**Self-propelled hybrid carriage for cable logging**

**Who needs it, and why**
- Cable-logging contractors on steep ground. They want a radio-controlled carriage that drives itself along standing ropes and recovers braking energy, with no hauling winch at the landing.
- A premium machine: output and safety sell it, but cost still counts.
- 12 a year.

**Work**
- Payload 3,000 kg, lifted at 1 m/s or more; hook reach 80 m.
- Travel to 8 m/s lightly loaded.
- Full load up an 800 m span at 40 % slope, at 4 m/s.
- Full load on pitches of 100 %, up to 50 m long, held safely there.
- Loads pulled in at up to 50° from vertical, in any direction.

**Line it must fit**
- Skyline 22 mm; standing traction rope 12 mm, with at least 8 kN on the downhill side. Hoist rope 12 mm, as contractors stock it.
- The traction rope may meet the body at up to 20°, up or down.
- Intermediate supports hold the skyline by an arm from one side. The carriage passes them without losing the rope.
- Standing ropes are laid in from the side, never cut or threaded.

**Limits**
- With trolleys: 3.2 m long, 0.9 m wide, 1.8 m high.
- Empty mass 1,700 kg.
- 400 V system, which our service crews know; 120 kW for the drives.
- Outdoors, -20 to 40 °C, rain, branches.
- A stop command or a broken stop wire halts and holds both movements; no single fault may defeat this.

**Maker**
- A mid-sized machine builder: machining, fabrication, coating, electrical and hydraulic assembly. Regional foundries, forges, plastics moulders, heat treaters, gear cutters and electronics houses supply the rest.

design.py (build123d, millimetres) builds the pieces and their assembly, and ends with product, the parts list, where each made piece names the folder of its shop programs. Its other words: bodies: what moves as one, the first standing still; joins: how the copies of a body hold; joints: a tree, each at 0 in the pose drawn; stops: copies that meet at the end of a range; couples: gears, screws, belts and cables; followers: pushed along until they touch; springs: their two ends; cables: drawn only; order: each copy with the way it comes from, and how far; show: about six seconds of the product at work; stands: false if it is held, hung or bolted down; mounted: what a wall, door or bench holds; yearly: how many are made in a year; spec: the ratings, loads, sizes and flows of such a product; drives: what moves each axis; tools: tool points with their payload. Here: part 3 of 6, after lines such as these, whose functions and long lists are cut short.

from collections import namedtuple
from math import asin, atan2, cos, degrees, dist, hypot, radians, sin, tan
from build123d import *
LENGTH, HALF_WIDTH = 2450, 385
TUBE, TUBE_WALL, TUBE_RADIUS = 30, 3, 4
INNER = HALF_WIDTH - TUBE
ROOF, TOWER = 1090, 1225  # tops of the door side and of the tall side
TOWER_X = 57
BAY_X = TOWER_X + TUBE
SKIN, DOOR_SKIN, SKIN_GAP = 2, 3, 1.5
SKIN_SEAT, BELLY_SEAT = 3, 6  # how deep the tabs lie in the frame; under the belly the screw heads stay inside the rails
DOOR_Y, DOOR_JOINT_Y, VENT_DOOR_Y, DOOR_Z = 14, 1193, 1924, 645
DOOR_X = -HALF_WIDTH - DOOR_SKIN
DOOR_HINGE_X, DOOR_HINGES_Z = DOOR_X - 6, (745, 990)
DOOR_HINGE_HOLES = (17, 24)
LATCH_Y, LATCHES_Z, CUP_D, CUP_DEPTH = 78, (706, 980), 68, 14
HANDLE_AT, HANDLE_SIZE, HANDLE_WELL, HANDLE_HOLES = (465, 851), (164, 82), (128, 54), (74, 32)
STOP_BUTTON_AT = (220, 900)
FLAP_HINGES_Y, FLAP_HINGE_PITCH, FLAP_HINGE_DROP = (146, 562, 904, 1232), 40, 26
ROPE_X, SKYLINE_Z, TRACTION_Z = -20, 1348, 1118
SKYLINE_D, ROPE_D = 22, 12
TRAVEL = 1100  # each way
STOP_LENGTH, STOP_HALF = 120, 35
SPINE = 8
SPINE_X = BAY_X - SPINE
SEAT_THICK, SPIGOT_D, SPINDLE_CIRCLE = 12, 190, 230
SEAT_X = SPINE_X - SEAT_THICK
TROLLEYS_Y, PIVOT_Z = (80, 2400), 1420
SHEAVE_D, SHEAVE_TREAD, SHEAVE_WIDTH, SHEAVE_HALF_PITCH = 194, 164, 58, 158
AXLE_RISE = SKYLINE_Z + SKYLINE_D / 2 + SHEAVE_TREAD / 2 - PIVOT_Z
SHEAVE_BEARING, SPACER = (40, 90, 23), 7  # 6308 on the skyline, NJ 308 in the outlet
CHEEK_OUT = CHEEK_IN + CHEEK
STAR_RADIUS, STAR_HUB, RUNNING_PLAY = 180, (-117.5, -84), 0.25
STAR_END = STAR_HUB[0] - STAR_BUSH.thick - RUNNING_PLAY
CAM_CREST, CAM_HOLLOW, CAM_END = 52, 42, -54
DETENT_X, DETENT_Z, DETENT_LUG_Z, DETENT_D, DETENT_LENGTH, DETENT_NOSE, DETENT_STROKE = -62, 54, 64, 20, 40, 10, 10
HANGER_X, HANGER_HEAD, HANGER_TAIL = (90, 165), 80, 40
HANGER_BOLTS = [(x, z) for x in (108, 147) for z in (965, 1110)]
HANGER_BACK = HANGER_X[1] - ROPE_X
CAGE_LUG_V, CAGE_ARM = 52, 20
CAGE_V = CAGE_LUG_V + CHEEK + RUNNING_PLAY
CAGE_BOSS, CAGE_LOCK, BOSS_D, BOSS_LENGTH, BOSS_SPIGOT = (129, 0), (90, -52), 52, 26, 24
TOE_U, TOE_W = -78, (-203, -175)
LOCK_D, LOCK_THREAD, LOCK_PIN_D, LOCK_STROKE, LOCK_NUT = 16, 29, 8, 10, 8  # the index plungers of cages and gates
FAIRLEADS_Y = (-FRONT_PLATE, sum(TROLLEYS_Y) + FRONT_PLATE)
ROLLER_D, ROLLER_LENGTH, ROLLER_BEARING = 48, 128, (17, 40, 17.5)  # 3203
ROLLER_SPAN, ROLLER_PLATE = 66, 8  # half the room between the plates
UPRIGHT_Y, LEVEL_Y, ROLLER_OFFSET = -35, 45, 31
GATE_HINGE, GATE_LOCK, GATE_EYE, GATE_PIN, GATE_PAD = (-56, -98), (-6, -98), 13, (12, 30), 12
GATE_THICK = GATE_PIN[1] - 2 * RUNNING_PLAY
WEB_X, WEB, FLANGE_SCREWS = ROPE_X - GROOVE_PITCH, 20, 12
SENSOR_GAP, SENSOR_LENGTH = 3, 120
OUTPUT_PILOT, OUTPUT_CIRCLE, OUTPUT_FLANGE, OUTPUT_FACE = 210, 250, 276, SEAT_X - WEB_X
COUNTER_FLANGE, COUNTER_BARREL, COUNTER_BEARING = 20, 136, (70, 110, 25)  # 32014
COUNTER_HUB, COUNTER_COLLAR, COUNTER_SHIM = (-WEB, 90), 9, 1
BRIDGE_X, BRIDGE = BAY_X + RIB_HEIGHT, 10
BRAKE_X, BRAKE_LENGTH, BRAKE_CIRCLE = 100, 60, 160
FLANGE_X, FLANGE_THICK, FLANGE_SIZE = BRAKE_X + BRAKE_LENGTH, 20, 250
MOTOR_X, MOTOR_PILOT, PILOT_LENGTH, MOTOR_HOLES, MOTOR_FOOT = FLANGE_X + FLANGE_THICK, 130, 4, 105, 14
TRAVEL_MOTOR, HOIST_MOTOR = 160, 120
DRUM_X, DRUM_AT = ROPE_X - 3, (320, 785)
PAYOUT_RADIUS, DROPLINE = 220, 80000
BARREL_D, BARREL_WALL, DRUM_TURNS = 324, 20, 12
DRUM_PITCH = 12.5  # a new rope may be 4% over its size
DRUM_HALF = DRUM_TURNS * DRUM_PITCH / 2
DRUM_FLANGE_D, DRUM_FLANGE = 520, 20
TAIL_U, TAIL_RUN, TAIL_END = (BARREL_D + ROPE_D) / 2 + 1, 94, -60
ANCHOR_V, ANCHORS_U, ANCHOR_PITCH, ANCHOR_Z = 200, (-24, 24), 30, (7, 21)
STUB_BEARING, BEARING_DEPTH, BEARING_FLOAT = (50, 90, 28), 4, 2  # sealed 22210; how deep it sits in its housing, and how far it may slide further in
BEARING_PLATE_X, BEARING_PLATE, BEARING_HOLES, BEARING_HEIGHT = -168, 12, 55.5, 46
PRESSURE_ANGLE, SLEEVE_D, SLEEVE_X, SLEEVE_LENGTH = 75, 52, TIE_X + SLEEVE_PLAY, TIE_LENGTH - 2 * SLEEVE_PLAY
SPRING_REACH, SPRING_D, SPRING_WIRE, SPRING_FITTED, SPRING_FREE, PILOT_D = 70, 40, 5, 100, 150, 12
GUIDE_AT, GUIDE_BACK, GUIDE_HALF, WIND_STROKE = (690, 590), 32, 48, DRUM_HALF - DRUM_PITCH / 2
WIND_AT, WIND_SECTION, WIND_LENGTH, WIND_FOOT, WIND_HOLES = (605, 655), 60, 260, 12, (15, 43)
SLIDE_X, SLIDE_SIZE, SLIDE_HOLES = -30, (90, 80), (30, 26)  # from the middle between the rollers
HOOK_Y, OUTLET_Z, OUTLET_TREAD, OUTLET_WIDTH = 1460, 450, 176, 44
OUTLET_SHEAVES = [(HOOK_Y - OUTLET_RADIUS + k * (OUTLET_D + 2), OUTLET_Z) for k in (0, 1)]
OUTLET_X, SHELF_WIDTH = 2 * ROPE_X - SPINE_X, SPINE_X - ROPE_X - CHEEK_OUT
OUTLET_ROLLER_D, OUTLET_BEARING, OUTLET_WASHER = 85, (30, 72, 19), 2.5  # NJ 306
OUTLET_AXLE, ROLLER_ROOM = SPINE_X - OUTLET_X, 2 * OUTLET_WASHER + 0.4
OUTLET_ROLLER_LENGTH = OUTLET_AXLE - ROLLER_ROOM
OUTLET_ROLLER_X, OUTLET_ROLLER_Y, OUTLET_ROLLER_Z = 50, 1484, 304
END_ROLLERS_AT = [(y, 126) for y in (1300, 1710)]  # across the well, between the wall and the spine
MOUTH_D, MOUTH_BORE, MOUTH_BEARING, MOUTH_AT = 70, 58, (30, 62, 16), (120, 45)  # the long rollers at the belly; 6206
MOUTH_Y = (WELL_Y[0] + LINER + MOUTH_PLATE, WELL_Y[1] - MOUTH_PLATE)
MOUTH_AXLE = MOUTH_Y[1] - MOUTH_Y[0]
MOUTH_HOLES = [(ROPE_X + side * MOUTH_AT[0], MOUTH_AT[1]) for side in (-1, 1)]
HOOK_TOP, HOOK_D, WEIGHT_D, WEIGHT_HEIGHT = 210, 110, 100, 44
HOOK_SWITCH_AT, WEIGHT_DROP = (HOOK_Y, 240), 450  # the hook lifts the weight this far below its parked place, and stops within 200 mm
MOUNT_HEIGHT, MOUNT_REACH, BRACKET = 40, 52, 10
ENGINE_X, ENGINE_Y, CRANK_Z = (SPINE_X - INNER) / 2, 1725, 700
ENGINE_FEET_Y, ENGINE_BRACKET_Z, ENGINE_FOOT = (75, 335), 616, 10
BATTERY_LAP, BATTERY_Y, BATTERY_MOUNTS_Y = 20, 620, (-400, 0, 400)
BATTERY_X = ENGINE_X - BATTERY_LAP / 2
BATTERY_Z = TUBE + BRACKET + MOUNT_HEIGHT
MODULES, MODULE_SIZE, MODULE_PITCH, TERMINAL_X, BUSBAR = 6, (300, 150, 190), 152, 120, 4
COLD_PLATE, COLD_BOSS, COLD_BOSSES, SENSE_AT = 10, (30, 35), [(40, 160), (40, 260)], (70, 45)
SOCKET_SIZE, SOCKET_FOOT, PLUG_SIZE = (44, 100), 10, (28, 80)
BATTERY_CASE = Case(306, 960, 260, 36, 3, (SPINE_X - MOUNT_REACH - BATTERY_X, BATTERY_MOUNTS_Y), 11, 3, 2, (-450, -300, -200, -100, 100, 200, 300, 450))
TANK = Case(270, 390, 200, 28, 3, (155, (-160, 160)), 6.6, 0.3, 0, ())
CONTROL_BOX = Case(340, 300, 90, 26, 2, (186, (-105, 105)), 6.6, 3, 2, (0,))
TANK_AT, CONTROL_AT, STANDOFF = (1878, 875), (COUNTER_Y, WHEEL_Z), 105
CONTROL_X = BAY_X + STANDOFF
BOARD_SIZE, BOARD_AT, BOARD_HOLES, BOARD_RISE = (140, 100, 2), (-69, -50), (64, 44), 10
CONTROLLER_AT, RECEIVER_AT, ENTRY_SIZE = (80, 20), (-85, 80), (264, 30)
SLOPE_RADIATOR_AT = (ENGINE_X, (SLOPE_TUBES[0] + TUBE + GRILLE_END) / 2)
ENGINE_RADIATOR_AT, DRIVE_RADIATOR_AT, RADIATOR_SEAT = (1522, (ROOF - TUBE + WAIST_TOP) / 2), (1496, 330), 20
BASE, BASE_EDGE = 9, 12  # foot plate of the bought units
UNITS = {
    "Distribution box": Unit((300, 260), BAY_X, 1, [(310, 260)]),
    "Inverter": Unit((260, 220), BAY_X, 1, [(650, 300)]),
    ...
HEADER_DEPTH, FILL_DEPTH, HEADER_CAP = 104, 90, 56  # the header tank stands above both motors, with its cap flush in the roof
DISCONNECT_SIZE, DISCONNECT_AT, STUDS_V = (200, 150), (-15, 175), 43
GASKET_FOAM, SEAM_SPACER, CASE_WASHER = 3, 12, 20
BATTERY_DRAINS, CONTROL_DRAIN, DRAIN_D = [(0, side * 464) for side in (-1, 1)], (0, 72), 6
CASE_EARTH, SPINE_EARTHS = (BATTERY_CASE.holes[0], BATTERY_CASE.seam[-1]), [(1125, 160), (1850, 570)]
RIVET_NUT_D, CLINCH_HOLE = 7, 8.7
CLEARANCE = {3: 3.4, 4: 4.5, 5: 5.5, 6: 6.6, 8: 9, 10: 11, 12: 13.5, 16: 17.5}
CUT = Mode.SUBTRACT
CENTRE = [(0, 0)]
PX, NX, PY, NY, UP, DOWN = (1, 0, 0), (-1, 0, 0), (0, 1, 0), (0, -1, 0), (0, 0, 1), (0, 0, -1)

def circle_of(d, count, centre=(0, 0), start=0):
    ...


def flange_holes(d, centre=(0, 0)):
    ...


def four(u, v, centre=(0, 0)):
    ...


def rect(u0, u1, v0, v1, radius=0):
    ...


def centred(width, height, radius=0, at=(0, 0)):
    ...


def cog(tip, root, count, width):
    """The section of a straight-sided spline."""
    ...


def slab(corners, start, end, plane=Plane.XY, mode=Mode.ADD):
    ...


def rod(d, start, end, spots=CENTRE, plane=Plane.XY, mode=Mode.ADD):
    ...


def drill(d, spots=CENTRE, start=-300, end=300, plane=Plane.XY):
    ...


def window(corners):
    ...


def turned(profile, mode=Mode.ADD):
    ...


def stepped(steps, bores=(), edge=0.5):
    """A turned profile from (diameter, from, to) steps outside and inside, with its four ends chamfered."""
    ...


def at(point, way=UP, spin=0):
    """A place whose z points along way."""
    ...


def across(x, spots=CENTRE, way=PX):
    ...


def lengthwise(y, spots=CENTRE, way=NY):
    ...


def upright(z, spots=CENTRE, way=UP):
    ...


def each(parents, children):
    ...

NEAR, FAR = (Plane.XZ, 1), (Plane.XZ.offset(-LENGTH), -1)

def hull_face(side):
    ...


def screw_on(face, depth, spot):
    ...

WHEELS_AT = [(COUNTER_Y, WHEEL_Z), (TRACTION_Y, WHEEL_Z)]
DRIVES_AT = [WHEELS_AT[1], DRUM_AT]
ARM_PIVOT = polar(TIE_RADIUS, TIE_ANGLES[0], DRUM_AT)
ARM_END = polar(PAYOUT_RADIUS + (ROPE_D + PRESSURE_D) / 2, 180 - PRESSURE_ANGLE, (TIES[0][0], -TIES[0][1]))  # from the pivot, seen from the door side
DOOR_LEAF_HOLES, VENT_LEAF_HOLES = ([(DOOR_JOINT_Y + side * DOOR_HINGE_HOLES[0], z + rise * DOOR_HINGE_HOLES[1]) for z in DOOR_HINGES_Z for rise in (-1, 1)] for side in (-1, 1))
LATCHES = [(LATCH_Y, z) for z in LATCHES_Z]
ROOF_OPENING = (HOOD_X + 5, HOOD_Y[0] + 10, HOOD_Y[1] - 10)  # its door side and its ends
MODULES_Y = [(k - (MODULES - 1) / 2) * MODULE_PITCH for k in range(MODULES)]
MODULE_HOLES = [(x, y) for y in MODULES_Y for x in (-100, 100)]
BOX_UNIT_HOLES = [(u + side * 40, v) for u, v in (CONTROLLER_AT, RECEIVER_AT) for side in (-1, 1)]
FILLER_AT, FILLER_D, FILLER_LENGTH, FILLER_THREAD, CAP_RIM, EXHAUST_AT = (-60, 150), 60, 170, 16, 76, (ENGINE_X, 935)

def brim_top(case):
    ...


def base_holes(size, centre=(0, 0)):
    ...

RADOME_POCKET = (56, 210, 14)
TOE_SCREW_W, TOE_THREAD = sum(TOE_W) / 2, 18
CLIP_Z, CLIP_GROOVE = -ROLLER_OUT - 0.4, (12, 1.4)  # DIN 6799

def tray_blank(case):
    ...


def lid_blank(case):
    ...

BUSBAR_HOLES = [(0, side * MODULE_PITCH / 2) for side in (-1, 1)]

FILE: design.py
def make_busbar():
    """Coated all over but for its contact faces."""
    with BuildPart() as bar:
        slab(centred(30, MODULE_PITCH + 26, 6), 0, BUSBAR)
        drill(CLEARANCE[8], BUSBAR_HOLES)
    return bar.part


TANK_OUTLET = (60, 110)


def make_tank_tray():
    with BuildPart() as tray:
        tray_blank(TANK)
        drill(56.3, [FILLER_AT], -TANK.length, 0, Plane.XZ)
        drill(12.3, [TANK_OUTLET], 0, TANK.length, Plane.XZ)
    return tray.part


def make_tank_shell():
    with BuildPart() as shell:
        lid_blank(TANK)
    return shell.part


def make_filler_neck():
    with BuildPart() as neck:
        turned(stepped([(56, -TANK.sheet, 0), (FILLER_D, 0, FILLER_LENGTH)], [(50, -TANK.sheet, FILLER_LENGTH)], 1))
    return neck.part


def make_fuel_spigot():
    with BuildPart() as spigot:
        turned(stepped([(12, -TANK.sheet, 0), (18, 0, 6), (9, 6, 24)], [(6, -TANK.sheet, 24)]))
    return spigot.part


ENTRY_Z = 35


def make_control_tray():
    with BuildPart() as tray:
        tray_blank(CONTROL_BOX)
        drill(4.2, four(*BOARD_HOLES, BOARD_AT))
        drill(CLEARANCE[5], BOX_UNIT_HOLES)
        slab(centred(*ENTRY_SIZE, 4, (0, ENTRY_Z)), 0, CONTROL_BOX.length, Plane.XZ, CUT)
        drill(DRAIN_D, [CONTROL_DRAIN], 0, CONTROL_BOX.length, Plane.XZ)
    return tray.part


def make_control_lid():
    with BuildPart() as lid:
        lid_blank(CONTROL_BOX)
    return lid.part


def make_brake_board():
    with BuildPart() as board:
        slab(centred(*BOARD_SIZE[:2]), 0, BOARD_SIZE[2])
        drill(3.2, four(*BOARD_HOLES))
    return board.part


# Standard parts

def hexagon(across_flats):
    return circle_of(across_flats / cos(radians(30)), 6)


def cap_screw(d, length):  # ISO 4762
    head, key = {5: (8.5, 4), 6: (10, 5), 8: (13, 6), 10: (16, 8), 12: (18, 10), 16: (24, 14)}[d]
    with BuildPart() as screw:
        turned([(0, -length), (d / 2, -length), (d / 2, 0), (head / 2, 0), (head / 2, 0.9 * d), (head / 2 - 0.1 * d, d), (0, d)])
        slab(hexagon(key), 0.45 * d, d, mode=CUT)
    return screw.part


def button_screw(d, length):  # ISO 7380
    head, height, key = {3: (5.7, 1.65, 2), 4: (7.6, 2.2, 2.5), 5: (9.5, 2.75, 3), 6: (10.5, 3.3, 4), 8: (14, 4.4, 5)}[d]
    with BuildPart() as screw:
        turned([(0, -length), (d / 2, -length), (d / 2, 0), (head / 2, 0), (head / 2, 0.35 * height), (0.55 * key + 0.3, height), (0, height)])
        slab(hexagon(key), 0.4 * height, height, mode=CUT)
    return screw.part


def lock_nut(d):  # ISO 7040
    flats, height, top = {5: (8, 4.7, 6.2), 6: (10, 5.2, 7), 16: (24, 14.8, 19.6)}[d]
    with BuildPart() as nut:
        slab(hexagon(flats), 0, height)
        rod(0.9 * flats, height, top)
        drill(d)
    return nut.part


def plain_ring(bore, outside, height):
    with BuildPart() as ring:
        rod(outside, 0, height)
        drill(bore)
    return ring.part


def thin_nut(d, flats, height):
    with BuildPart() as nut:
        slab(hexagon(flats), 0, height)
        drill(d)
    return nut.part


def make_roller_clip():  # DIN 6799
    with BuildPart() as clip:
        rod(23, 0, 1.3)
        drill(CLIP_GROOVE[0])
        window([(3.4, -5), (13, -6.5), (13, 6.5), (3.4, 5)])
    return clip.part


def inner_ring(bore, outside, width):
    return plain_ring(bore, bore + 0.32 * (outside - bore), width)


def outer_ring(bore, outside, width):
    lip, race = (bore + 0.32 * (outside - bore)) / 2 + 0.2, (outside - 0.28 * (outside - bore)) / 2
    with BuildPart() as ring:
        turned([(lip, 0.4), (race, 0.4), (race, 0), (outside / 2, 0), (outside / 2, width), (race, width), (race, width - 0.4), (lip, width - 0.4)])
    return ring.part


def flanged_bush(sizes):
    with BuildPart() as bush:
        rod(sizes.d, -sizes.length, 0)
        rod(sizes.flange, 0, sizes.thick)
        drill(sizes.bore)
    return bush.part


def make_shoulder_screw():  # ISO 7379
    d, length = GATE_PIN
    with BuildPart() as screw:
        turned(stepped([(10, -length - 16, -length), (d - 0.03, -length, 0), (18, 0, 9)]))
        slab(hexagon(6), 4, 9, mode=CUT)
    return screw.part


def make_lock_body():
    with BuildPart() as body:
        rod(LOCK_D, 0, LOCK_THREAD)
        slab(hexagon(19), LOCK_THREAD, LOCK_THREAD + 8)
        drill(LOCK_PIN_D + 0.05)
    return body.part


def make_lock_pin():
    pin, knob, tip = LOCK_PIN_D / 2, LOCK_THREAD + 8, 1 - LOCK_STROKE
    with BuildPart() as plunger:
        turned([(0, tip), (pin - 1, tip), (pin, tip + 1), (pin, knob), (9, knob), (9, knob + 12, 2), (15.5, knob + 15), (15.5, knob + 24, 7), (0, knob + 24)])
    return plunger.part


def make_detent_body():
    with BuildPart() as body:
        rod(DETENT_D, 0, DETENT_LENGTH)
        drill(DETENT_NOSE + 0.05, CENTRE, 0, 12 + DETENT_STROKE)
        slab(hexagon(10), DETENT_LENGTH - 8, DETENT_LENGTH, mode=CUT)
    return body.part


def make_detent_nose():
    radius, tip = DETENT_NOSE / 2, CAM_HOLLOW + 0.3 - DETENT_Z
    with BuildPart() as nose:
        rod(DETENT_NOSE, tip + radius, 12)
        with Locations((0, 0, tip + radius)):
            Sphere(radius)
    return nose.part


def make_rubber_mount():
    with BuildPart() as mount:
        turned([(0, 0), (25, 0), (25, 3), (22, MOUNT_HEIGHT / 2, 40), (25, MOUNT_HEIGHT - 3), (25, MOUNT_HEIGHT), (0, MOUNT_HEIGHT)])
        drill(10, CENTRE, 0, 12)
        drill(10, CENTRE, MOUNT_HEIGHT - 12, MOUNT_HEIGHT)
    return mount.part


def make_clinch_nut():
    with BuildPart() as nut:
        rod(11, 0, 4)
        rod(CLINCH_HOLE, -0.9, 0)
        drill(6)
    return nut.part


def make_rivet_nut():
    with BuildPart() as nut:
        rod(RIVET_NUT_D, -12, 0)
        drill(5)
    return nut.part


def make_cable_lug():
    with BuildPart() as lug:
        slab(rect(-8, 20, -8, 8, 5), 0, 3)
        rod(12, 14, 34, [(0, 6)], Plane.YZ)
        drill(CLEARANCE[6])
    return lug.part


POWER_LUG = (44, 10)  # where the lead starts


def make_power_lug():
    with BuildPart() as lug:
        slab(rect(-12, 24, -12, 12, 6), 0, BUSBAR)
        rod(2 * POWER_LUG[1], 16, POWER_LUG[0], [(0, POWER_LUG[1])], Plane.YZ)
        drill(CLEARANCE[8])
    return lug.part


def edge_seal(case):
    """It grips an end of the tray, and the lid squeezes its 4.5 mm of foam to 3."""
    t, half, top = case.sheet, case.width / 2 - case.gap, case.sheet + case.height - case.gap
    brim, wall, toe = t + case.gasket, case.width / 2, case.width / 2 + 2 * t + 6

    def arch(out, radius, foot=3 * t):
        return [(-half - out, foot), (half + out, foot), (half + out, top + out, radius), (-half - out, top + out, radius)]
    with BuildPart() as seal:
        slab(arch(4.5, t + 1.5, brim + 2 * t), -3, t + 3, Plane.XZ)
        slab(arch(0, t), 0.15, t - 0.15, Plane.XZ, CUT)
        slab(arch(-8, t), -3, t + 3, Plane.XZ, CUT)
        for side in (-1, 1):
            foot = [(half, 0), (toe, 0), (toe, brim), (wall, brim, 2 * t), (wall, brim + 4 * t), (half, brim + 4 * t)]
            slab([(side * u, *rest) for u, *rest in foot], -3, 3 * t, Plane.XZ)
    return seal.part


def gasket(case, spacer):
    """For one long joint; spacers at the screws let the lid squeeze its foam by a third."""
    x, t = case.holes[0], case.sheet
    with BuildPart() as strip:
        slab(rect(case.width / 2 + t, case.width / 2 + t + case.flange, 3 * t - case.length / 2, case.length / 2 - 3 * t), 0, GASKET_FOAM)
        drill(spacer, [(x, v) for v in case.holes[1]])
        drill(SEAM_SPACER, [(x, v) for v in case.seam])
    return strip.part

def make_drain_valve():
    """It lets water out and none in."""
    with BuildPart() as valve:
        turned([(1.5, -3), (DRAIN_D / 2, -3), (DRAIN_D / 2, 0), (6, 0), (6, 2), (4, 2), (2, 9), (0, 9), (0, 8), (1.5, 2)])
    return valve.part


def make_roof_upstand():
    """It turns the water on the roof away from the wheels' opening."""
    (side, front, rear), end = ROOF_OPENING, SPINE_X - SKIN_GAP
    with BuildPart() as trim:
        slab([(side - 2, front - 2, 12), (end, front - 2), (end, rear + 2), (side - 2, rear + 2, 12)], -2, SKIN + 14)
        slab(rect(side - 3, end, front - 3, rear + 3), 0.15, SKIN - 0.15, mode=CUT)
        slab([(side, front, 10), (end, front), (end, rear), (side, rear, 10)], 0, SKIN)
        window(rect(side + 3, end + 20, front + 3, rear - 3, 7))
    return trim.part


def window_trim(width, height):
    with BuildPart() as trim:
        slab(centred(width + 6, height + 6, 33), -2, SPINE + 2)
        slab(centred(width + 8, height + 8), 0.15, SPINE - 0.15, mode=CUT)
        slab(centred(width, height, 30), 0, SPINE)
        window(centred(width - 12, height - 12, 24))
    return trim.part


def make_standoff():
    with BuildPart() as post:
        slab(hexagon(13), 0, STANDOFF)
        rod(6, -SPINE, 0)
        drill(6, CENTRE, STANDOFF - 14, STANDOFF)
    return post.part


# The line

LINE_Y = (-1400, 3880)
STOP_REACH = SHEAVE_HALF_PITCH + ((SHEAVE_D / 2) ** 2 - (PIVOT_Z + AXLE_RISE - SKYLINE_Z - STOP_HALF) ** 2) ** 0.5 + TRAVEL


def rope(d):
    """Drawn straight; under load it kinks about 9 degrees at each trolley"""
    with BuildPart() as line:
        rod(d, 0, LINE_Y[1] - LINE_Y[0])
    return line.part


def make_line_stop():
    with BuildPart() as stop:
        slab(centred(50, 2 * STOP_HALF), 0, STOP_LENGTH)
        drill(SKYLINE_D)
        rod(18, -32, 32, [(v, z) for v in (-22, 22) for z in (45, 95)], Plane.YZ)
    return stop.part


def make_dropline():
    """Its tail runs through the flange at z = 0 and under the anchors."""
    turns = [-DRUM_FLANGE - DRUM_PITCH * k for k in range(DRUM_TURNS + 1)]
    inside, level, bend = turns[0] - 8, ROPE_D / 2, ANCHOR_V - TAIL_RUN
    with BuildPart() as coil:
        with BuildSketch(Plane.XZ):
            with BuildLine():
                Polyline((PAYOUT_RADIUS + 2, turns[0]), (BARREL_D / 2, turns[0]), (BARREL_D / 2, turns[-1]), (PAYOUT_RADIUS + 2, turns[-1]))
                for a, b in zip(turns, turns[1:]):
                    ThreePointArc((PAYOUT_RADIUS + 2, a), (PAYOUT_RADIUS + ROPE_D / 2, (a + b) / 2), (PAYOUT_RADIUS + 2, b))
            make_face()
        revolve(axis=Axis.Z)
        with BuildLine() as tail:
            way_in = TangentArc((TAIL_U, 0, inside), (TAIL_U, TAIL_RUN / 2, (inside + level) / 2), tangent=PY)
            way_out = TangentArc(way_in @ 1, (TAIL_U, TAIL_RUN, level), tangent=way_in % 1)
            corner = TangentArc(way_out @ 1, (TAIL_U - bend, ANCHOR_V, level), tangent=PY)
            Line(corner @ 1, (TAIL_END, ANCHOR_V, level))
        with BuildSketch(Plane(way_in @ 0, z_dir=PY)):
            Circle(ROPE_D / 2)
        sweep(path=tail.line)
    return coil.part


def make_rope_anchor():
    """Its groove rides on the rope, clear of the flange."""
    with BuildPart() as clamp:
        slab(centred(40, ANCHOR_PITCH + 24, 6), *ANCHOR_Z)
        drill(ROPE_D, [(0, ROPE_D / 2)], plane=Plane.YZ)
        drill(CLEARANCE[10], [(0, side * ANCHOR_PITCH / 2) for side in (-1, 1)])
    return clamp.part


def make_hook():
    rim = HOOK_D / 2
    bill = [(-14, -100), (14, -100), (14, -116, 6), (52, -136, 32), (50, -200, 38), (-30, -214, 38), (-54, -152, 5), (-42, -146, 4), (-22, -186, 18), (22, -180, 18), (24, -148, 16), (-14, -128, 10)]
    with BuildPart() as hook:
        turned([(0, 0), (rim - 16, 0, 4), (rim, -22, 20), (rim, -74, 20), (24, -96), (24, -104, 4), (0, -104)])
        slab(bill, -12, 12, Plane.YZ)
        slab([(-14, -104), (-8, -108), (-42, -152), (-47, -148)], -8, 8, Plane.YZ)
    return hook.part


WEIGHT_EYE = (-WEIGHT_D / 2 - 8, 0, 22)


def make_limit_weight():
    """It hangs round the dropline on the hook switch's cord, so the hook meets it at any slope."""
    rim = WEIGHT_D / 2
    with BuildPart() as weight:
        turned([(20, 0), (rim, 0, 6), (rim, 24, 8), (rim - 20, WEIGHT_HEIGHT, 6), (20, WEIGHT_HEIGHT), (15, WEIGHT_HEIGHT / 2, 30)])
        slab(rect(WEIGHT_EYE[0] - 8, 8 - rim, 6, WEIGHT_EYE[2], 3), -3, 3, Plane.XZ)
    return weight.part


# Door fittings

def door_leaf(side):
    hole_y, hole_z = DOOR_HINGE_HOLES
    slab(rect(*sorted((side * 6.2, side * 28)), -38, 38, 2), 3, 6, Plane.YZ)
    for start, end in [(-38, -13), (13, 38)] if side > 0 else [(-12.8, 12.8)]:
        rod(11.6, start, end)
        slab(rect(3, 5.9, *sorted((0, side * 8))), start, end)
    drill(CLEARANCE[5], [(side * hole_y, z) for z in (-hole_z, hole_z)], plane=Plane.YZ)


def make_hinge_leaf():
    with BuildPart() as leaf:
        door_leaf(1)
        rod(6, -38, 38)
    return leaf.part


def make_door_leaf():
    with BuildPart() as leaf:
        door_leaf(-1)
        drill(6.1)
    return leaf.part


def make_flap_hinge():
    seat = SKIN - SKIN_SEAT
    with BuildPart() as hinge:
        slab(rect(-32, 32, -26, -3, 2), 0, 3)
        slab(rect(-32, 32, 3, 40, 2), seat, seat + 3)
        rod(11, -32, 32, [(1, 5)], Plane.YZ)
        drill(CLEARANCE[5], [(side * FLAP_HINGE_PITCH / 2, v) for side in (-1, 1) for v in (-TUBE / 2, FLAP_HINGE_DROP)])
    return hinge.part


def make_handle():
    with BuildPart() as handle:
        slab(centred(*HANDLE_SIZE, 6), 0, 3)
        slab(centred(*HANDLE_WELL, 6), -22, 0)
        slab(centred(HANDLE_WELL[0] - 6, HANDLE_WELL[1] - 6, 4), -19, 3, mode=CUT)
        slab(rect(-HANDLE_WELL[0] / 2, -HANDLE_WELL[0] / 2 + 26, -HANDLE_WELL[1] / 2, HANDLE_WELL[1] / 2), 0, 3)
        drill(CLEARANCE[5], four(*HANDLE_HOLES))
    return handle.part


CAM_Z, CAM = DOOR_X + INNER - 0.1, 4


def make_latch_body():
    with BuildPart() as body:
        turned([(7.1, CAM_Z + 0.2), (11, CAM_Z + 0.2), (11, -CUP_DEPTH), (17, -CUP_DEPTH), (15, 6 - CUP_DEPTH), (7.1, 6 - CUP_DEPTH)])
    return body.part


def make_latch_spindle():
    with BuildPart() as spindle:
        rod(14, CAM_Z, 7 - CUP_DEPTH)
        slab(centred(8, 8), CAM_Z - CAM + 0.2, CAM_Z)
        slab(hexagon(8), 1 - CUP_DEPTH, 7 - CUP_DEPTH, mode=CUT)
        drill(5, CENTRE, CAM_Z - CAM, CAM_Z + 10)
    return spindle.part


def make_latch_cam():
    with BuildPart() as cam:
        slab(rect(DOOR_Y + 2 - LATCH_Y, 12, -10, 10, 6), CAM_Z - CAM, CAM_Z)
        window(centred(8.1, 8.1))
    return cam.part


def make_key_switch():
    with BuildPart() as switch:
        slab(centred(60, 68, 6), 0, 5)
        rod(22, -43, 0)
        rod(18, 5, 10)
    return switch.part


def make_stop_button():
    with BuildPart() as button:
        turned([(0, -48), (11, -48), (11, 0), (15, 0), (15, 6), (9, 6), (9, 16), (20, 16), (20, 26, 6), (0, 26)])
    return button.part


# Glands, sockets and hose spigots of the bought units

Stubs = namedtuple("Stubs", "d length way ends")
MOTOR_PORTS_Z = (75, 35)  # power, coolant
STUBS = {
    "brake oil": Stubs(16, 20, PX, [(110, 0, 30)]),
    "motor power": Stubs(27, 25, NY, [(u, -185, MOTOR_PORTS_Z[0]) for u in (-30, 0, 30)]),
    "motor coolant": Stubs(16, 60, NY, [(side * 75, -140, MOTOR_PORTS_Z[1]) for side in (-1, 1)]),
    "motor vent": Stubs(10, 20, PY, [(0, 140, MOTOR_PORTS_Z[0])]),  # with a restrictor
    **{f"resolver {length}": Stubs(14, 25, NY, [(0, -75, length + 10)]) for length in (TRAVEL_MOTOR, HOIST_MOTOR)},
    "encoder": Stubs(14, 20, PY, [(0, 40, 30)]),
    "engine coolant": Stubs(22, 55, NX, [(-115, 85, 36), (-115, 85, 256)]),
    "engine supply": Stubs(16, 50, NX, [(-110, 85, 90)]),
    "engine": Stubs(16, 50, PX, [(110, 200, 120), (110, 250, 80), (110, 125, -60), (110, 160, 120)]),
    "generator": Stubs(28, 25, PX, [(195, 495, -40)]),
    "exhaust": Stubs(40, 40, PY, [(0, 570, EXHAUST_AT[1] - CRANK_Z)]),
    "hoist supply": Stubs(24, 30, PY, [(-80, 130, z) for z in (30, 75)]),
    "hoist phases": Stubs(24, 10, UP, [(u, 70, 105) for u in (-80, -45, -10)]),
    "travel supply": Stubs(30, 30, PY, [(-90, 150, z) for z in (30, 75)]),
    "travel phases": Stubs(30, 10, UP, [(u, 90, 105) for u in (0, 40, 80)]),
    "generator power": Stubs(30, 30, PY, [(-60, 130, 55), (55, 130, 55)]),
    "inverter coolant": Stubs(16, 30, NY, [(-60, -128, 55), (60, -128, 55)]),
    "travel coolant": Stubs(16, 30, NY, [(-60, -148, 55), (60, -148, 55)]),
    "inverter signal": Stubs(18, 18, UP, [(-60, -20, 118), (0, -20, 118), (60, 20, 118), (-60, -65, 118), (0, -65, 118)]),  # CAN in and out, resolver, safe torque off in and out
    "distribution power": Stubs(30, 30, PY, [(-70, 150, 45), (-70, 150, 100), (-20, 150, 100), (20, 150, 45), (60, 150, 30), (60, 150, 75), (105, 150, 30), (105, 150, 75)]),
    "distribution front": Stubs(28, 10, UP, [(90, -70, 135)]),
    "distribution signal": Stubs(18, 18, UP, [(-105, 0, 148), (-20, 0, 148), (30, 0, 148), (30, -50, 148)]),
    "disconnect power": Stubs(30, 35, PX, [(105, v, 40) for v in (25, -25)]),
    "disconnect signal": Stubs(18, 18, PY, [(0, 86, 40)]),
    "disconnect studs": Stubs(20, 16, DOWN, [(u, STUDS_V, -16) for u in (-30, 30)]),
    "disconnect sense": Stubs(8, 16, DOWN, [(60, STUDS_V, -16)]),
    "module sense": Stubs(10, 6, UP, [(SENSE_AT[0], side * SENSE_AT[1], MODULE_SIZE[2] + 2) for side in (-1, 1)]),
    "converter": Stubs(18, 18, UP, [(-60, -12, 98), (-60, 12, 98), (60, -30, 98)]),
    "buffer battery": Stubs(18, 18, UP, [(-60, 0, 148), (0, 0, 148), (60, -12, 148), (60, 12, 148), (0, 40, 148)]),
    "power module": Stubs(18, 18, UP, [(u, v, 63) for u, v in ((-39, 40), (-39, -40), (-13, 40), (13, 40), (39, 40), (39, -40))]),  # supply, level wind, pump, two fans, engine
    "resistor": Stubs(28, 40, NY, [(-70, -125, 70)]),
    "resistor coolant": Stubs(26, 40, NY, [(u, -125, 70) for u in (0, 70)]),
    "resistor pump": Stubs(12, 20, UP, [(50, 0, 170)]),
    "pump outlet": Stubs(16, 40, PX, [(50, 25, 85)]),
    "pump inlet": Stubs(16, 20, UP, [(0, 30, 120)]),
    "pump fill": Stubs(16, 20, PY, [(0, 80, FILL_DEPTH)]),
    "header fill": Stubs(16, 20, PX, [(104, -42, FILL_DEPTH)]),
    "header vents": Stubs(10, 20, UP, [(u, 50, HEADER_DEPTH + 15) for u in (-30, 30)]),
    "pump": Stubs(12, 40, PX, [(55, -34, 35)]),
    "pack oil": Stubs(16, 20, PY, [(-70, 140, 88), (-70, 140, 113)]),
    "pack motor": Stubs(22, 50, UP, [(-38, -60, 150)]),
    "pack valves": Stubs(36, 37, UP, [(u, 80, 172) for u in (0, 60)]),
    "radiator": Stubs(22, 25, PX, [(205, -110, -20), (205, 110, -20)]),
    "radiator branch": Stubs(26, 30, PY, [(u, 190, -30) for u in (-90, -30)]),
    "radiator cap": Stubs(44, 30, NY, [(0, -196, -20)]),
    "slope radiator": Stubs(26, 30, DOWN, [(-180, side * 175, -70) for side in (-1, 1)]),
    "fan": Stubs(12, 30, PX, [(185, 0, -70)]),
    "slope fan": Stubs(16, 30, DOWN, [(-140, 140, -120)]),
    "receiver": Stubs(10, 12, PX, [(62, -15, 20), (62, 15, 20)]),
    "antenna": Stubs(10, 14, DOWN, [(0, 0, -14)]),
    "level wind": Stubs(14, 20, PY, [(0, WIND_SECTION / 2 + 16, WIND_LENGTH + 90)]),
    "hook switch": Stubs(12, 15, NY, [(0, -45, 45)]),
    "wheel sensor": Stubs(12, 11, UP, [(0, 0, SENSOR_LENGTH + 11)]),
}


def stubs(*names):
    for d, length, way, ends in map(STUBS.get, names):
        for end in ends:
            rod(d, -length, 0, plane=Plane(end, z_dir=way))


# Drive units

INPUT_SPLINE, MOTOR_SPLINE = (24, 20, 6, 8), (16, 13, 6, 6)
SPIGOT_LENGTH, GEARBOX_LENGTH, SPINDLE_FLANGE = BRAKE_X - SEAT_X, 160, 24


def spline_end(spline, start, end):
    """A splined shaft with a lead-in at its start."""
    tip, root = spline[:2]
    slab(cog(*spline), start, end)
    turned([(root - 1, start), (tip + 2, start), (tip + 2, start + tip + 3 - root)], CUT)


def make_gearbox_spindle():
    with BuildPart() as spindle:
        turned(stepped([(SPIGOT_D - 0.05, -SPIGOT_LENGTH, 0), (265, 0, SPINDLE_FLANGE), (160, SPINDLE_FLANGE, 108)],
                       [(MOTOR_PILOT, -SPIGOT_LENGTH, PILOT_LENGTH + 1 - SPIGOT_LENGTH), (54, PILOT_LENGTH + 1 - SPIGOT_LENGTH, 97.9), (80, 97.9, 108)], 1))
        drill(16, flange_holes(SPINDLE_CIRCLE), 0, SPINDLE_FLANGE)
        drill(10, circle_of(BRAKE_CIRCLE, 6), -SPIGOT_LENGTH, -6)
    return spindle.part


def make_gearbox_housing():
    start, face, rim, pilot = SPINDLE_FLANGE + 0.5, OUTPUT_FACE, OUTPUT_FLANGE / 2, OUTPUT_PILOT / 2 - 0.03
    with BuildPart() as housing:
        turned([(80.1, start), (114, start), (114, face - 22), (rim, face - 22), (rim, face), (pilot, face), (pilot, GEARBOX_LENGTH - 14),
                (96, GEARBOX_LENGTH - 8), (90, GEARBOX_LENGTH), (0, GEARBOX_LENGTH), (0, 108.5), (80.1, 108.5)])
        drill(16, flange_holes(OUTPUT_CIRCLE), face - 22, face)
        rod(12, GEARBOX_LENGTH - 20, GEARBOX_LENGTH - 4, circle_of(192, 12))
    return housing.part


def make_gearbox_input():
    end, shoulder = SEAT_X - FLANGE_X + 2, -SPIGOT_LENGTH - 2
    with BuildPart() as shaft:
        spline_end(INPUT_SPLINE, end, shoulder)
        rod(53.8, shoulder, 98)
        rod(76, 98, 108.4)
        slab(cog(*MOTOR_SPLINE), end, end + 42, mode=CUT)
    return shaft.part


def make_brake():
    """One spigot centres it in the gearbox. The other carries the motor flange by the bore that also centres the motor."""
    spigot, ends = MOTOR_PILOT - 0.06, (-PILOT_LENGTH, BRAKE_LENGTH + PILOT_LENGTH)
    with BuildPart() as brake:
        turned(stepped([(spigot, ends[0], 0), (190, 0, BRAKE_LENGTH), (spigot, BRAKE_LENGTH, ends[1])], [(56, ends[0], 13.8), (132, 13.8, 46.2), (56, 46.2, ends[1])], 1))
        drill(CLEARANCE[10], circle_of(BRAKE_CIRCLE, 6))
        stubs("brake oil")
    return brake.part


def make_brake_discs():
    with BuildPart() as discs:
        rod(70, 14, 46)
        for k in range(5):
            rod(130, 14 + 7 * k, 18 + 7 * k)
        window(cog(*INPUT_SPLINE))
    return discs.part


def motor_stator(length):
    pilot = MOTOR_PILOT / 2 - 0.03
    with BuildPart() as stator:
        slab(centred(FLANGE_SIZE, FLANGE_SIZE, 20), 0, MOTOR_FOOT)
        turned([(0, -PILOT_LENGTH), (pilot - 1, -PILOT_LENGTH), (pilot, 1 - PILOT_LENGTH), (pilot, 0), (124, 0), (124, length - 8), (116, length), (55, length), (55, length + 20, 4), (0, length + 20)])
        slab(rect(-54, 54, -165, -100, 8), MOTOR_PORTS_Z[0] - 26, MOTOR_PORTS_Z[0] + 26)
        stubs("motor power", "motor coolant", "motor vent", f"resolver {length}")
        drill(182, CENTRE, 17.5, length - 17.5)
        drill(45.1, CENTRE, -5, length)
        drill(CLEARANCE[12], four(MOTOR_HOLES, MOTOR_HOLES))
    return stator.part


def motor_rotor(length):
    with BuildPart() as rotor:
        spline_end(MOTOR_SPLINE, -60, -10)
        rod(45, -10, length - 1)
        rod(180, 18, length - 18)
        drill(36, circle_of(105, 6), 18, length - 18)
    return rotor.part


def make_drum_bearing_housing():
    """The gearbox locates the drum, so the bearing's outer ring floats in this bore."""
    seat = STUB_BEARING[1] / 2 + 0.015
    with BuildPart() as housing:
        slab(centred(143, 143, 16), 0, 16)
        turned([(0, 0), (60, 0), (56, BEARING_HEIGHT, 5), (0, BEARING_HEIGHT)])
        turned([(0, 0), (seat + 1, 0), (seat, 1), *[(r, BEARING_DEPTH + STUB_BEARING[2] + BEARING_FLOAT) for r in (seat, 0)]], CUT)
        drill(66, CENTRE, 0, BEARING_HEIGHT - 3)
        drill(28)
        drill(CLEARANCE[12], four(BEARING_HOLES, BEARING_HOLES))
        drill(5, circle_of(84, 2), BEARING_HEIGHT - 11, BEARING_HEIGHT)
    return housing.part


def make_encoder():
    with BuildPart() as encoder:
        slab(centred(98, 58, 12), 0, 4)
        rod(58, 0, 46)
        stubs("encoder")
        drill(24, CENTRE, 0, 8)
        drill(CLEARANCE[5], circle_of(84, 2))
    return encoder.part


def make_magnet_bolt():
    with BuildPart() as bolt:
        rod(10, -16, 0)
        slab(hexagon(17), 0, 10)
    return bolt.part


def make_wind_axis():
    """It stands on the spine by its end plate, with the motor at its free end."""
    with BuildPart() as axis:
        slab(centred(WIND_SECTION, 2 * WIND_HOLES[1] + 20, 8), 0, WIND_FOOT)
        slab(centred(WIND_SECTION, WIND_SECTION, 4), WIND_FOOT, WIND_LENGTH)
        slab(centred(WIND_SECTION - 4, WIND_SECTION - 4, 8), WIND_LENGTH, WIND_LENGTH + 110)
        stubs("level wind")
        drill(CLEARANCE[8], four(*WIND_HOLES), 0, WIND_FOOT)
    return axis.part


SLIDE_THICK = GUIDE_AT[0] - GUIDE_BACK - ROLLER_PLATE - WIND_AT[0] - WIND_SECTION / 2


def make_wind_slide():
    """It grips the edges of the axis' face, on ball guides."""
    with BuildPart() as slide:
        slab(centred(*SLIDE_SIZE, 4), -SLIDE_THICK - 8, 0)
        slab(centred(2 * SLIDE_SIZE[0], WIND_SECTION + 0.1), -SLIDE_THICK - 8, 0.05 - SLIDE_THICK, mode=CUT)
        drill(8, four(*SLIDE_HOLES), -13, 0)
    return slide.part


def make_wheel_sensor():
    with BuildPart() as sensor:
        rod(18, 0, SENSOR_LENGTH)
        stubs("wheel sensor")
    return sensor.part


SWITCH_NOSE = 24


def make_hook_switch():
    """Its threaded nose reaches through the wall into the well."""
    with BuildPart() as switch:
        slab(centred(40, 60, 6), 0, 70)
        rod(18, -SWITCH_NOSE, 0)
        stubs("hook switch")
    return switch.part


# Generating set, about the front end of its crankshaft

ENGINE_FEET = [(side * (SPINE_X - MOUNT_REACH - ENGINE_X), y) for side in (-1, 1) for y in ENGINE_FEET_Y]
ENGINE_SEAT = ENGINE_BRACKET_Z + BRACKET + MOUNT_HEIGHT - CRANK_Z
ALONG = Plane((0, 0, 0), x_dir=NX, z_dir=PY)  # u is -x, v is z, and it extrudes toward +y
SILENCER_Z = EXHAUST_AT[1] - CRANK_Z


def make_engine():
    with BuildPart() as engine:
        slab([(-78, -180, 20), (78, -180, 20), (90, -100), (90, 60), (72, 100), (72, 180), (80, 180), (80, 275), (-80, 275), (-80, 180), (-72, 180), (-72, 100), (-90, 60), (-90, -100)], 35, 385, ALONG)
        slab(rect(-56, 56, 50, 370, 24), 275, 315)
        rod(40, 315, 330, [(0, 110)])
        rod(130, 5, 35, CENTRE, ALONG)
        rod(90, 5, 35, [(0, 160)], ALONG)
        rod(330, 385, 445, CENTRE, ALONG)
        rod(76, 80, 150, [(200, 20)], Plane.YZ.offset(-230))
        rod(46, 80, 430, [(-108, SILENCER_Z)], ALONG)
        rod(34, 70, 108, [(y, SILENCER_Z) for y in (110, 210, 310)], Plane.YZ)
        stubs("engine coolant", "engine supply", "engine")
        for y in ENGINE_FEET_Y:
            slab(centred(380, 50, 20, (0, y)), ENGINE_SEAT, ENGINE_SEAT + ENGINE_FOOT)
        drill(CLEARANCE[10], ENGINE_FEET, ENGINE_SEAT, ENGINE_SEAT + ENGINE_FOOT)
    return engine.part


def make_generator():
    with BuildPart() as generator:
        rod(270, 445, 550, CENTRE, ALONG)
        for y in range(445, 550, 20):
            rod(300, y, y + 5, CENTRE, ALONG)
        slab(rect(110, 175, 465, 525, 6), -75, -5)
        stubs("generator")
    return generator.part


def make_silencer():
    with BuildPart() as silencer:
        slab(centred(110, 110, 45, (485, SILENCER_Z)), -140, 135, Plane.YZ)
        stubs("exhaust")
    return silencer.part


def make_air_filter():
    with BuildPart() as housing:
        rod(100, 115, 300, [(138, 225)], ALONG)
        rod(44, -138, -80, [(260, 225)], Plane.YZ)
    return housing.part


# Electrical and hydraulic units, on their foot plates

def foot_plate(size, depth, radius=10, hole=CLEARANCE[6]):
    slab(centred(*size, 8), 0, BASE)
    slab(centred(size[0] - 4 * BASE_EDGE, size[1] - 10, radius), BASE, depth)
    drill(hole, base_holes(size))


def inverter_case(name, *ports):
    with BuildPart() as inverter:
        foot_plate(UNITS[name].size, 100)
        stubs(*ports, "inverter signal")
    return inverter.part


def make_distribution_box():
    with BuildPart() as box:
        foot_plate(UNITS["Distribution box"].size, 130)
        stubs("distribution power", "distribution front", "distribution signal")
    return box.part


def make_disconnect():
    with BuildPart() as box:
        foot_plate(DISCONNECT_SIZE, 78, hole=8)
        stubs("disconnect power", "disconnect signal", "disconnect studs", "disconnect sense")
    return box.part


def make_converter():
    with BuildPart() as converter:
        foot_plate(UNITS["Converter"].size, 80)
        for u in range(-30, 31, 15):
            slab(centred(5, 120, 0, (u, 0)), 80, 95)
        stubs("converter")
    return converter.part


def make_buffer_battery():
    with BuildPart() as battery:
        foot_plate(UNITS["Buffer battery"].size, 130, 6)
        stubs("buffer battery")
    return battery.part


def make_braking_resistor():
    """Its elements lie in the coolant, inside a closed case."""
    with BuildPart() as resistor:
        foot_plate(UNITS["Braking resistor"].size, 110, 20)
        rod(70, 110, 155, [(50, 0)])
        stubs("resistor", "resistor coolant", "resistor pump")
    return resistor.part


def make_coolant_pump():
    size = UNITS["Coolant pump"].size
    with BuildPart() as pump:
        slab(centred(*size, 8), 0, BASE)
        slab(centred(44, 124, 14), BASE, 104)
        rod(78, BASE, 102)
        stubs("pump outlet", "pump inlet", "pump fill", "pump")
        drill(CLEARANCE[6], base_holes(size))
    return pump.part


def make_header_tank():
    unit = UNITS["Header tank"]
    top, axis = TOWER - SKIN_SEAT + SKIN - unit.spots[0][1], [(0, HEADER_DEPTH / 2)]
    with BuildPart() as tank:
        foot_plate(unit.size, HEADER_DEPTH)
        rod(36, -top, 0, axis, Plane.XZ)
        rod(HEADER_CAP, -top, 24 - top, axis, Plane.XZ)
        stubs("header fill", "header vents")
    return tank.part


def make_power_module():
    with BuildPart() as module:
        foot_plate(UNITS["Power module"].size, 45)
        stubs("power module")
    return module.part


def make_hydraulic_pack():
    size = UNITS["Hydraulic pack"].size
    with BuildPart() as pack:
        slab(centred(*size, 8), 0, BASE)
        slab(rect(-92, 92, 40, 122, 4), BASE, 135)
        rod(110, -40, 130, [(-38, 72)], Plane.XZ)
        rod(70, -40, 110, [(56, 60)], Plane.XZ)
        stubs("pack oil", "pack motor", "pack valves")
        drill(CLEARANCE[6], base_holes(size))
    return pack.part


def radiator_core(cooler, *ports, collar=0):
    """A collar reaches so far from the seat to the panel in front, so that all of its air goes outside."""
    (width, height), holes = cooler.size, cooler.holes
    rows = (height - 70) // 18
    with BuildPart() as radiator:
        slab(centred(width, height, 8), -45, 10)
        if collar:
            slab(centred(width - 10, height - 10, 8), 10, collar)
            slab(centred(width - 30, height - 30, 4), 10, collar, mode=CUT)
        for row in range(rows + 1):
            slab(centred(width - 50, 9, 0, (0, 18 * (row - rows / 2))), -45, 10, mode=CUT)
        for u in (-holes[0], holes[0]):
            for side in (-1, 1):
                slab(centred(28, 38, 4, (u, side * (holes[1] - 7))), 0, 3)
        stubs(*ports)
        drill(CLEARANCE[6], four(*holes))
    return radiator.part


def make_fan(cooler, socket):
    rim = cooler.fan
    with BuildPart() as fan:
        turned([(rim, -45), (rim + 14, -45), (rim + 14, -49), (rim + 6, -52), (rim + 6, -96), (rim, -96)])
        rod(100, -100, -52)
        slab(cog(rim + 2, 40, 7, 30), -80, -76)
        for radius in range(58, rim - 2, 10):  # finger guard
            turned(rect(radius, radius + 3, -96, -93))
        slab(cog(rim + 2, 40, 4, 4), -96, -93)
        stubs(socket)
    return fan.part


def make_module():
    """The plus post is the one with the wide collar."""
    terminals = circle_of(2 * TERMINAL_X, 2)
    with BuildPart() as module:
        slab(centred(*MODULE_SIZE[:2], 8), 0, MODULE_SIZE[2])
        rod(26, MODULE_SIZE[2], MODULE_SIZE[2] + 5, terminals)
        rod(40, MODULE_SIZE[2], MODULE_SIZE[2] + 2, terminals[:1])
        stubs("module sense")
        drill(8, terminals, MODULE_SIZE[2] - 9, MODULE_SIZE[2] + 5)
        drill(8, circle_of(200, 2), 0, 16)
    return module.part


def make_cold_plate():
    """Its two ports reach down through the tray's floor, so that no hose joint lies in the case."""
    with BuildPart() as plate:
        slab(centred(MODULE_SIZE[0], MODULES * MODULE_PITCH, 8), 0, COLD_PLATE)
        rod(COLD_BOSS[0], -COLD_BOSS[1], 0, COLD_BOSSES)
        drill(CLEARANCE[8], MODULE_HOLES)
    return plate.part


TERMINAL_Z = BATTERY_CASE.sheet + COLD_PLATE + MODULE_SIZE[2] + 5
SOCKET_HEIGHT = BATTERY_CASE.sheet + BATTERY_CASE.height - TERMINAL_Z


def make_service_socket():
    """It stands in place of the middle busbar, and seals against the lid."""
    with BuildPart() as socket:
        slab(centred(SOCKET_SIZE[0], MODULE_PITCH + 30, 6), 0, SOCKET_FOOT)
        slab(centred(*SOCKET_SIZE, 6), SOCKET_FOOT, SOCKET_HEIGHT)
        slab(centred(*PLUG_SIZE, 4), SOCKET_FOOT + 10, SOCKET_HEIGHT, mode=CUT)
        drill(CLEARANCE[8], BUSBAR_HOLES)
        drill(18, BUSBAR_HOLES, BUSBAR, SOCKET_FOOT)
    return socket.part


def make_service_plug():
    lid = SOCKET_HEIGHT + BATTERY_CASE.sheet + 0.5
    with BuildPart() as plug:
        slab(centred(*PLUG_SIZE, 4), SOCKET_FOOT + 10, lid)
        slab(centred(SOCKET_SIZE[0] + 4, SOCKET_SIZE[1] + 4, 8), lid, lid + 20)
        slab(centred(PLUG_SIZE[1], 44, 10, (0, lid + 32)), -8, 8, Plane.YZ)
        slab(centred(PLUG_SIZE[1] - 20, 24, 6, (0, lid + 33)), -8, 8, Plane.YZ, CUT)
    return plug.part


def make_filler_cap():
    with BuildPart() as cap:
        turned([(FILLER_D / 2, 2 - FILLER_THREAD), (CAP_RIM / 2 - 3, 2 - FILLER_THREAD), (CAP_RIM / 2 - 3, 10, 3), (0, 10), (0, 0), (FILLER_D / 2, 0)])
        rod(6, -8, 7, circle_of(CAP_RIM - 7, 12))
    return cap.part


def make_controller():
    with BuildPart() as controller:
        slab(centred(150, 170, 10), 0, 50)
        slab(rect(-66, 50, -101, -80, 3), 20, 46)
        drill(5, circle_of(80, 2), 0, 11)
    return controller.part


def make_receiver():
    with BuildPart() as receiver:
        slab(centred(110, 80, 8), 0, 36)
        stubs("receiver")
        drill(5, circle_of(80, 2), 0, 11)
    return receiver.part


ENTRY_HOLES = [20 * k for k in range(-6, 7)]


def make_cable_entry():
    with BuildPart() as entry:
        slab(centred(*ENTRY_SIZE, 4), -8, 0)
        slab(centred(ENTRY_SIZE[0] + 12, ENTRY_SIZE[1] + 12, 8), 0, 6)
        drill(8.2, [(u, 0) for u in ENTRY_HOLES])
    return entry.part


def make_antenna():
    with BuildPart() as antenna:
        slab(centred(RADOME_POCKET[0] - 0.4, RADOME_POCKET[1] - 0.4, 8), 0, RADOME_POCKET[2])
        stubs("antenna")
    return antenna.part


# Where everything stands

SIDES_X = (TUBE / 2 - HALF_WIDTH, HALF_WIDTH - TUBE / 2)
MID = TUBE / 2
TOWER_MID = TOWER_X + MID
ENDS_Y = (MID, LENGTH - MID)


def hull_cross_tube(side, start):
    return hull_face(side)[0].location * Location((-INNER, start + MID, MID))


def fairleads(places, thickness=0):
    """In the near fairlead and in its mirror image at the far end, where a plate of this thickness lies turned over."""
    near = each([Location((ROPE_X, FAIRLEADS_Y[0], TRACTION_Z))], places)
    mirrored = lambda v: Vector(v.X, -v.Y, v.Z)
    return near + [Plane(mirrored(plane.origin + plane.z_dir * thickness) + Vector(0, sum(FAIRLEADS_Y)), mirrored(plane.x_dir), mirrored(plane.z_dir) * (-1 if thickness else 1)).location
                   for plane in map(Plane, near)]


TROLLEYS = [Location((ROPE_X, y, PIVOT_Z)) for y in TROLLEYS_Y]
SHEAVES = each(TROLLEYS, across(0, [(side * SHEAVE_HALF_PITCH, AXLE_RISE) for side in (-1, 1)])) + across(ROPE_X, OUTLET_SHEAVES)
PIN_ENDS = each(TROLLEYS, [at((STAR_END, 0, 0), NX), at((HANGER_BACK, 0, 0), PX)])
CAPS = each(SHEAVES, upright(CHEEK_OUT)) + PIN_ENDS
COUNTER_CAPS = across(WEB_X + COUNTER_HUB[0], WHEELS_AT[:1], NX) + across(BRIDGE_X + BRIDGE, WHEELS_AT[:1])
CAGE_OUT = CAGE_V + CAGE_ARM
CAGE_BOSSES = each(TROLLEYS, lengthwise(-CAGE_OUT - RUNNING_PLAY, [CAGE_BOSS]) + lengthwise(CAGE_OUT + RUNNING_PLAY, [CAGE_BOSS], PY))
DETENTS = each(TROLLEYS, upright(DETENT_Z, [(DETENT_X, 0)]))
SHOES = each(TROLLEYS, [at((TOE_U, 0, TOE_SCREW_W), NX, 180)])
HANGER_BOLT_PLACES = lengthwise(TROLLEYS_Y[0] - HANGER_TAIL / 2, HANGER_BOLTS) + lengthwise(TROLLEYS_Y[1] + HANGER_TAIL / 2, HANGER_BOLTS, PY)
GATE_Y = UPRIGHT_Y + GATE_THICK / 2
LOCKS = each(TROLLEYS, lengthwise(-CAGE_V, [CAGE_LOCK])) + fairleads(lengthwise(GATE_Y - GATE_THICK + LOCK_THREAD, [GATE_LOCK]))
GATE_PINS = fairleads(lengthwise(GATE_Y - GATE_THICK - RUNNING_PLAY, [GATE_HINGE]))
ARM = Location((DRUM_X, *ARM_PIVOT), 180)
ROLLERS = fairleads(upright(0, [(side * ROLLER_OFFSET, UPRIGHT_Y) for side in (-1, 1)]) + across(0, [(LEVEL_Y, side * ROLLER_OFFSET) for side in (-1, 1)]))
GUIDE, WIND = Location((ROPE_X, *GUIDE_AT)), at((SPINE_X, *WIND_AT), NX)
ROLLERS += each([GUIDE], upright(0, [(side * ROLLER_OFFSET, 0) for side in (-1, 1)]))
ROLLER_ENDS = each(ROLLERS, [at((0, 0, side * (ROLLER_LENGTH / 2 - ROLLER_BEARING[2])), (0, 0, side)) for side in (-1, 1)])
SHEAVE_BEARINGS = each(SHEAVES, upright(-SPACER / 2 - SHEAVE_BEARING[2]) + upright(SPACER / 2))
COUNTER_BEARINGS = across(WEB_X + COUNTER_HUB[0], WHEELS_AT[:1]) + across(WEB_X + COUNTER_HUB[1] - COUNTER_BEARING[2], WHEELS_AT[:1])
GEARBOXES = across(SEAT_X, DRIVES_AT, NX)
MOTORS = across(MOTOR_X, DRIVES_AT)

DRUM_BEARING = at((BEARING_PLATE_X, *DRUM_AT), NX)
ENCODER = DRUM_BEARING * Location((0, 0, BEARING_HEIGHT))
ANCHOR = at((DRUM_X - DRUM_HALF - DRUM_FLANGE, *DRUM_AT), NX, 180)
SPRING_AT = (DRUM_X, ARM_PIVOT[0] + SPRING_REACH)
SPRING_Z = ARM_PIVOT[1] - SPRING_FITTED
PRESSURE_AXIS = ARM * at((0, *ARM_END), PX)
PRESSURE_ROLLERS = each([ARM], across(0, [ARM_END]) + across(0, [ARM_END], NX))
OUTLET_ROLLERS = lengthwise(OUTLET_ROLLER_Y, [(ROPE_X + side * OUTLET_ROLLER_X, OUTLET_ROLLER_Z) for side in (-1, 1)], PY) + across(ROPE_X, END_ROLLERS_AT)
MOUTH_ROLLERS = lengthwise(sum(MOUTH_Y) / 2, MOUTH_HOLES, PY)
MOUTH_ENDS = each(MOUTH_ROLLERS, [at((0, 0, side * ((MOUTH_AXLE - ROLLER_ROOM) / 2 - MOUTH_BEARING[2])), (0, 0, side)) for side in (-1, 1)])
OUTLET_ENDS = each(OUTLET_ROLLERS, [at((0, 0, side * (OUTLET_ROLLER_LENGTH / 2 - OUTLET_BEARING[2])), (0, 0, side)) for side in (-1, 1)])
HOOK_SWITCH = at((OUTLET_X - SPINE, *HOOK_SWITCH_AT), NX)
WEIGHT = Location((ROPE_X, HOOK_Y, HOOK_TOP))
SLEEVES = across(SLEEVE_X, [ARM_PIVOT])
ENGINE = Location((ENGINE_X, ENGINE_Y, CRANK_Z))
BRACKETS = ([at((x, ENGINE_Y + y, ENGINE_BRACKET_Z), UP, spin) for x, spin in ((-INNER, 0), (SPINE_X, 180)) for y in ENGINE_FEET_Y]
            + [at((x, BATTERY_Y + y, TUBE), UP, spin) for x, spin in ((-INNER - BATTERY_LAP, 0), (SPINE_X, 180)) for y in BATTERY_MOUNTS_Y])
MOUNTS = each(BRACKETS, upright(BRACKET, [(MOUNT_REACH, 0)]))
BATTERY = Location((BATTERY_X, BATTERY_Y, BATTERY_Z))
LINKS = each([BATTERY], upright(TERMINAL_Z, [(-TERMINAL_X * (-1) ** k, y + MODULE_PITCH / 2) for k, y in enumerate(MODULES_Y[:-1])]))
DISCONNECT = BATTERY * at((DISCONNECT_AT[0], -BATTERY_CASE.length / 2, DISCONNECT_AT[1]), NY)
END_TERMINALS = each([BATTERY], [at((TERMINAL_X, y, TERMINAL_Z), UP, 180) for y in (MODULES_Y[0], MODULES_Y[-1])])
EARTHS = [BATTERY * at((*CASE_EARTH, brim_top(BATTERY_CASE)), UP, 90), *[at((SPINE_X, *spot), NX, spin) for spot, spin in zip(SPINE_EARTHS, (90, -90))]]
TANK_PLACE, CONTROL = at((BAY_X, *TANK_AT), PX), at((CONTROL_X, *CONTROL_AT), PX)
FILLER = TANK_PLACE * at((FILLER_AT[0], TANK.length / 2, FILLER_AT[1]), PY)
BOARD = CONTROL * Location((*BOARD_AT, BOARD_RISE))
RADIATORS = [at((RADIATOR_SEAT - HALF_WIDTH, *ENGINE_RADIATOR_AT), NX), at((CONTROL_X, *DRIVE_RADIATOR_AT), PX, 180), screw_on(hull_face(3), RADIATOR_SEAT, SLOPE_RADIATOR_AT)]
UNIT_PLACES = {name: across(unit.x, unit.spots, (unit.way, 0, 0)) for name, unit in UNITS.items()}
CUPS = across(DOOR_X, LATCHES, NX)
DOOR_HINGES = [Location((DOOR_HINGE_X, DOOR_JOINT_Y, z)) for z in DOOR_HINGES_Z]
PANEL_FACE = SKIN_SEAT - SKIN  # how deep a panel's outside lies in the frame
DOOR_SCREW_SPOTS = DOOR_LEAF_HOLES + four(*HANDLE_HOLES, HANDLE_AT) + VENT_LEAF_HOLES
STOP_BUTTON = screw_on(FAR, PANEL_FACE, STOP_BUTTON_AT)
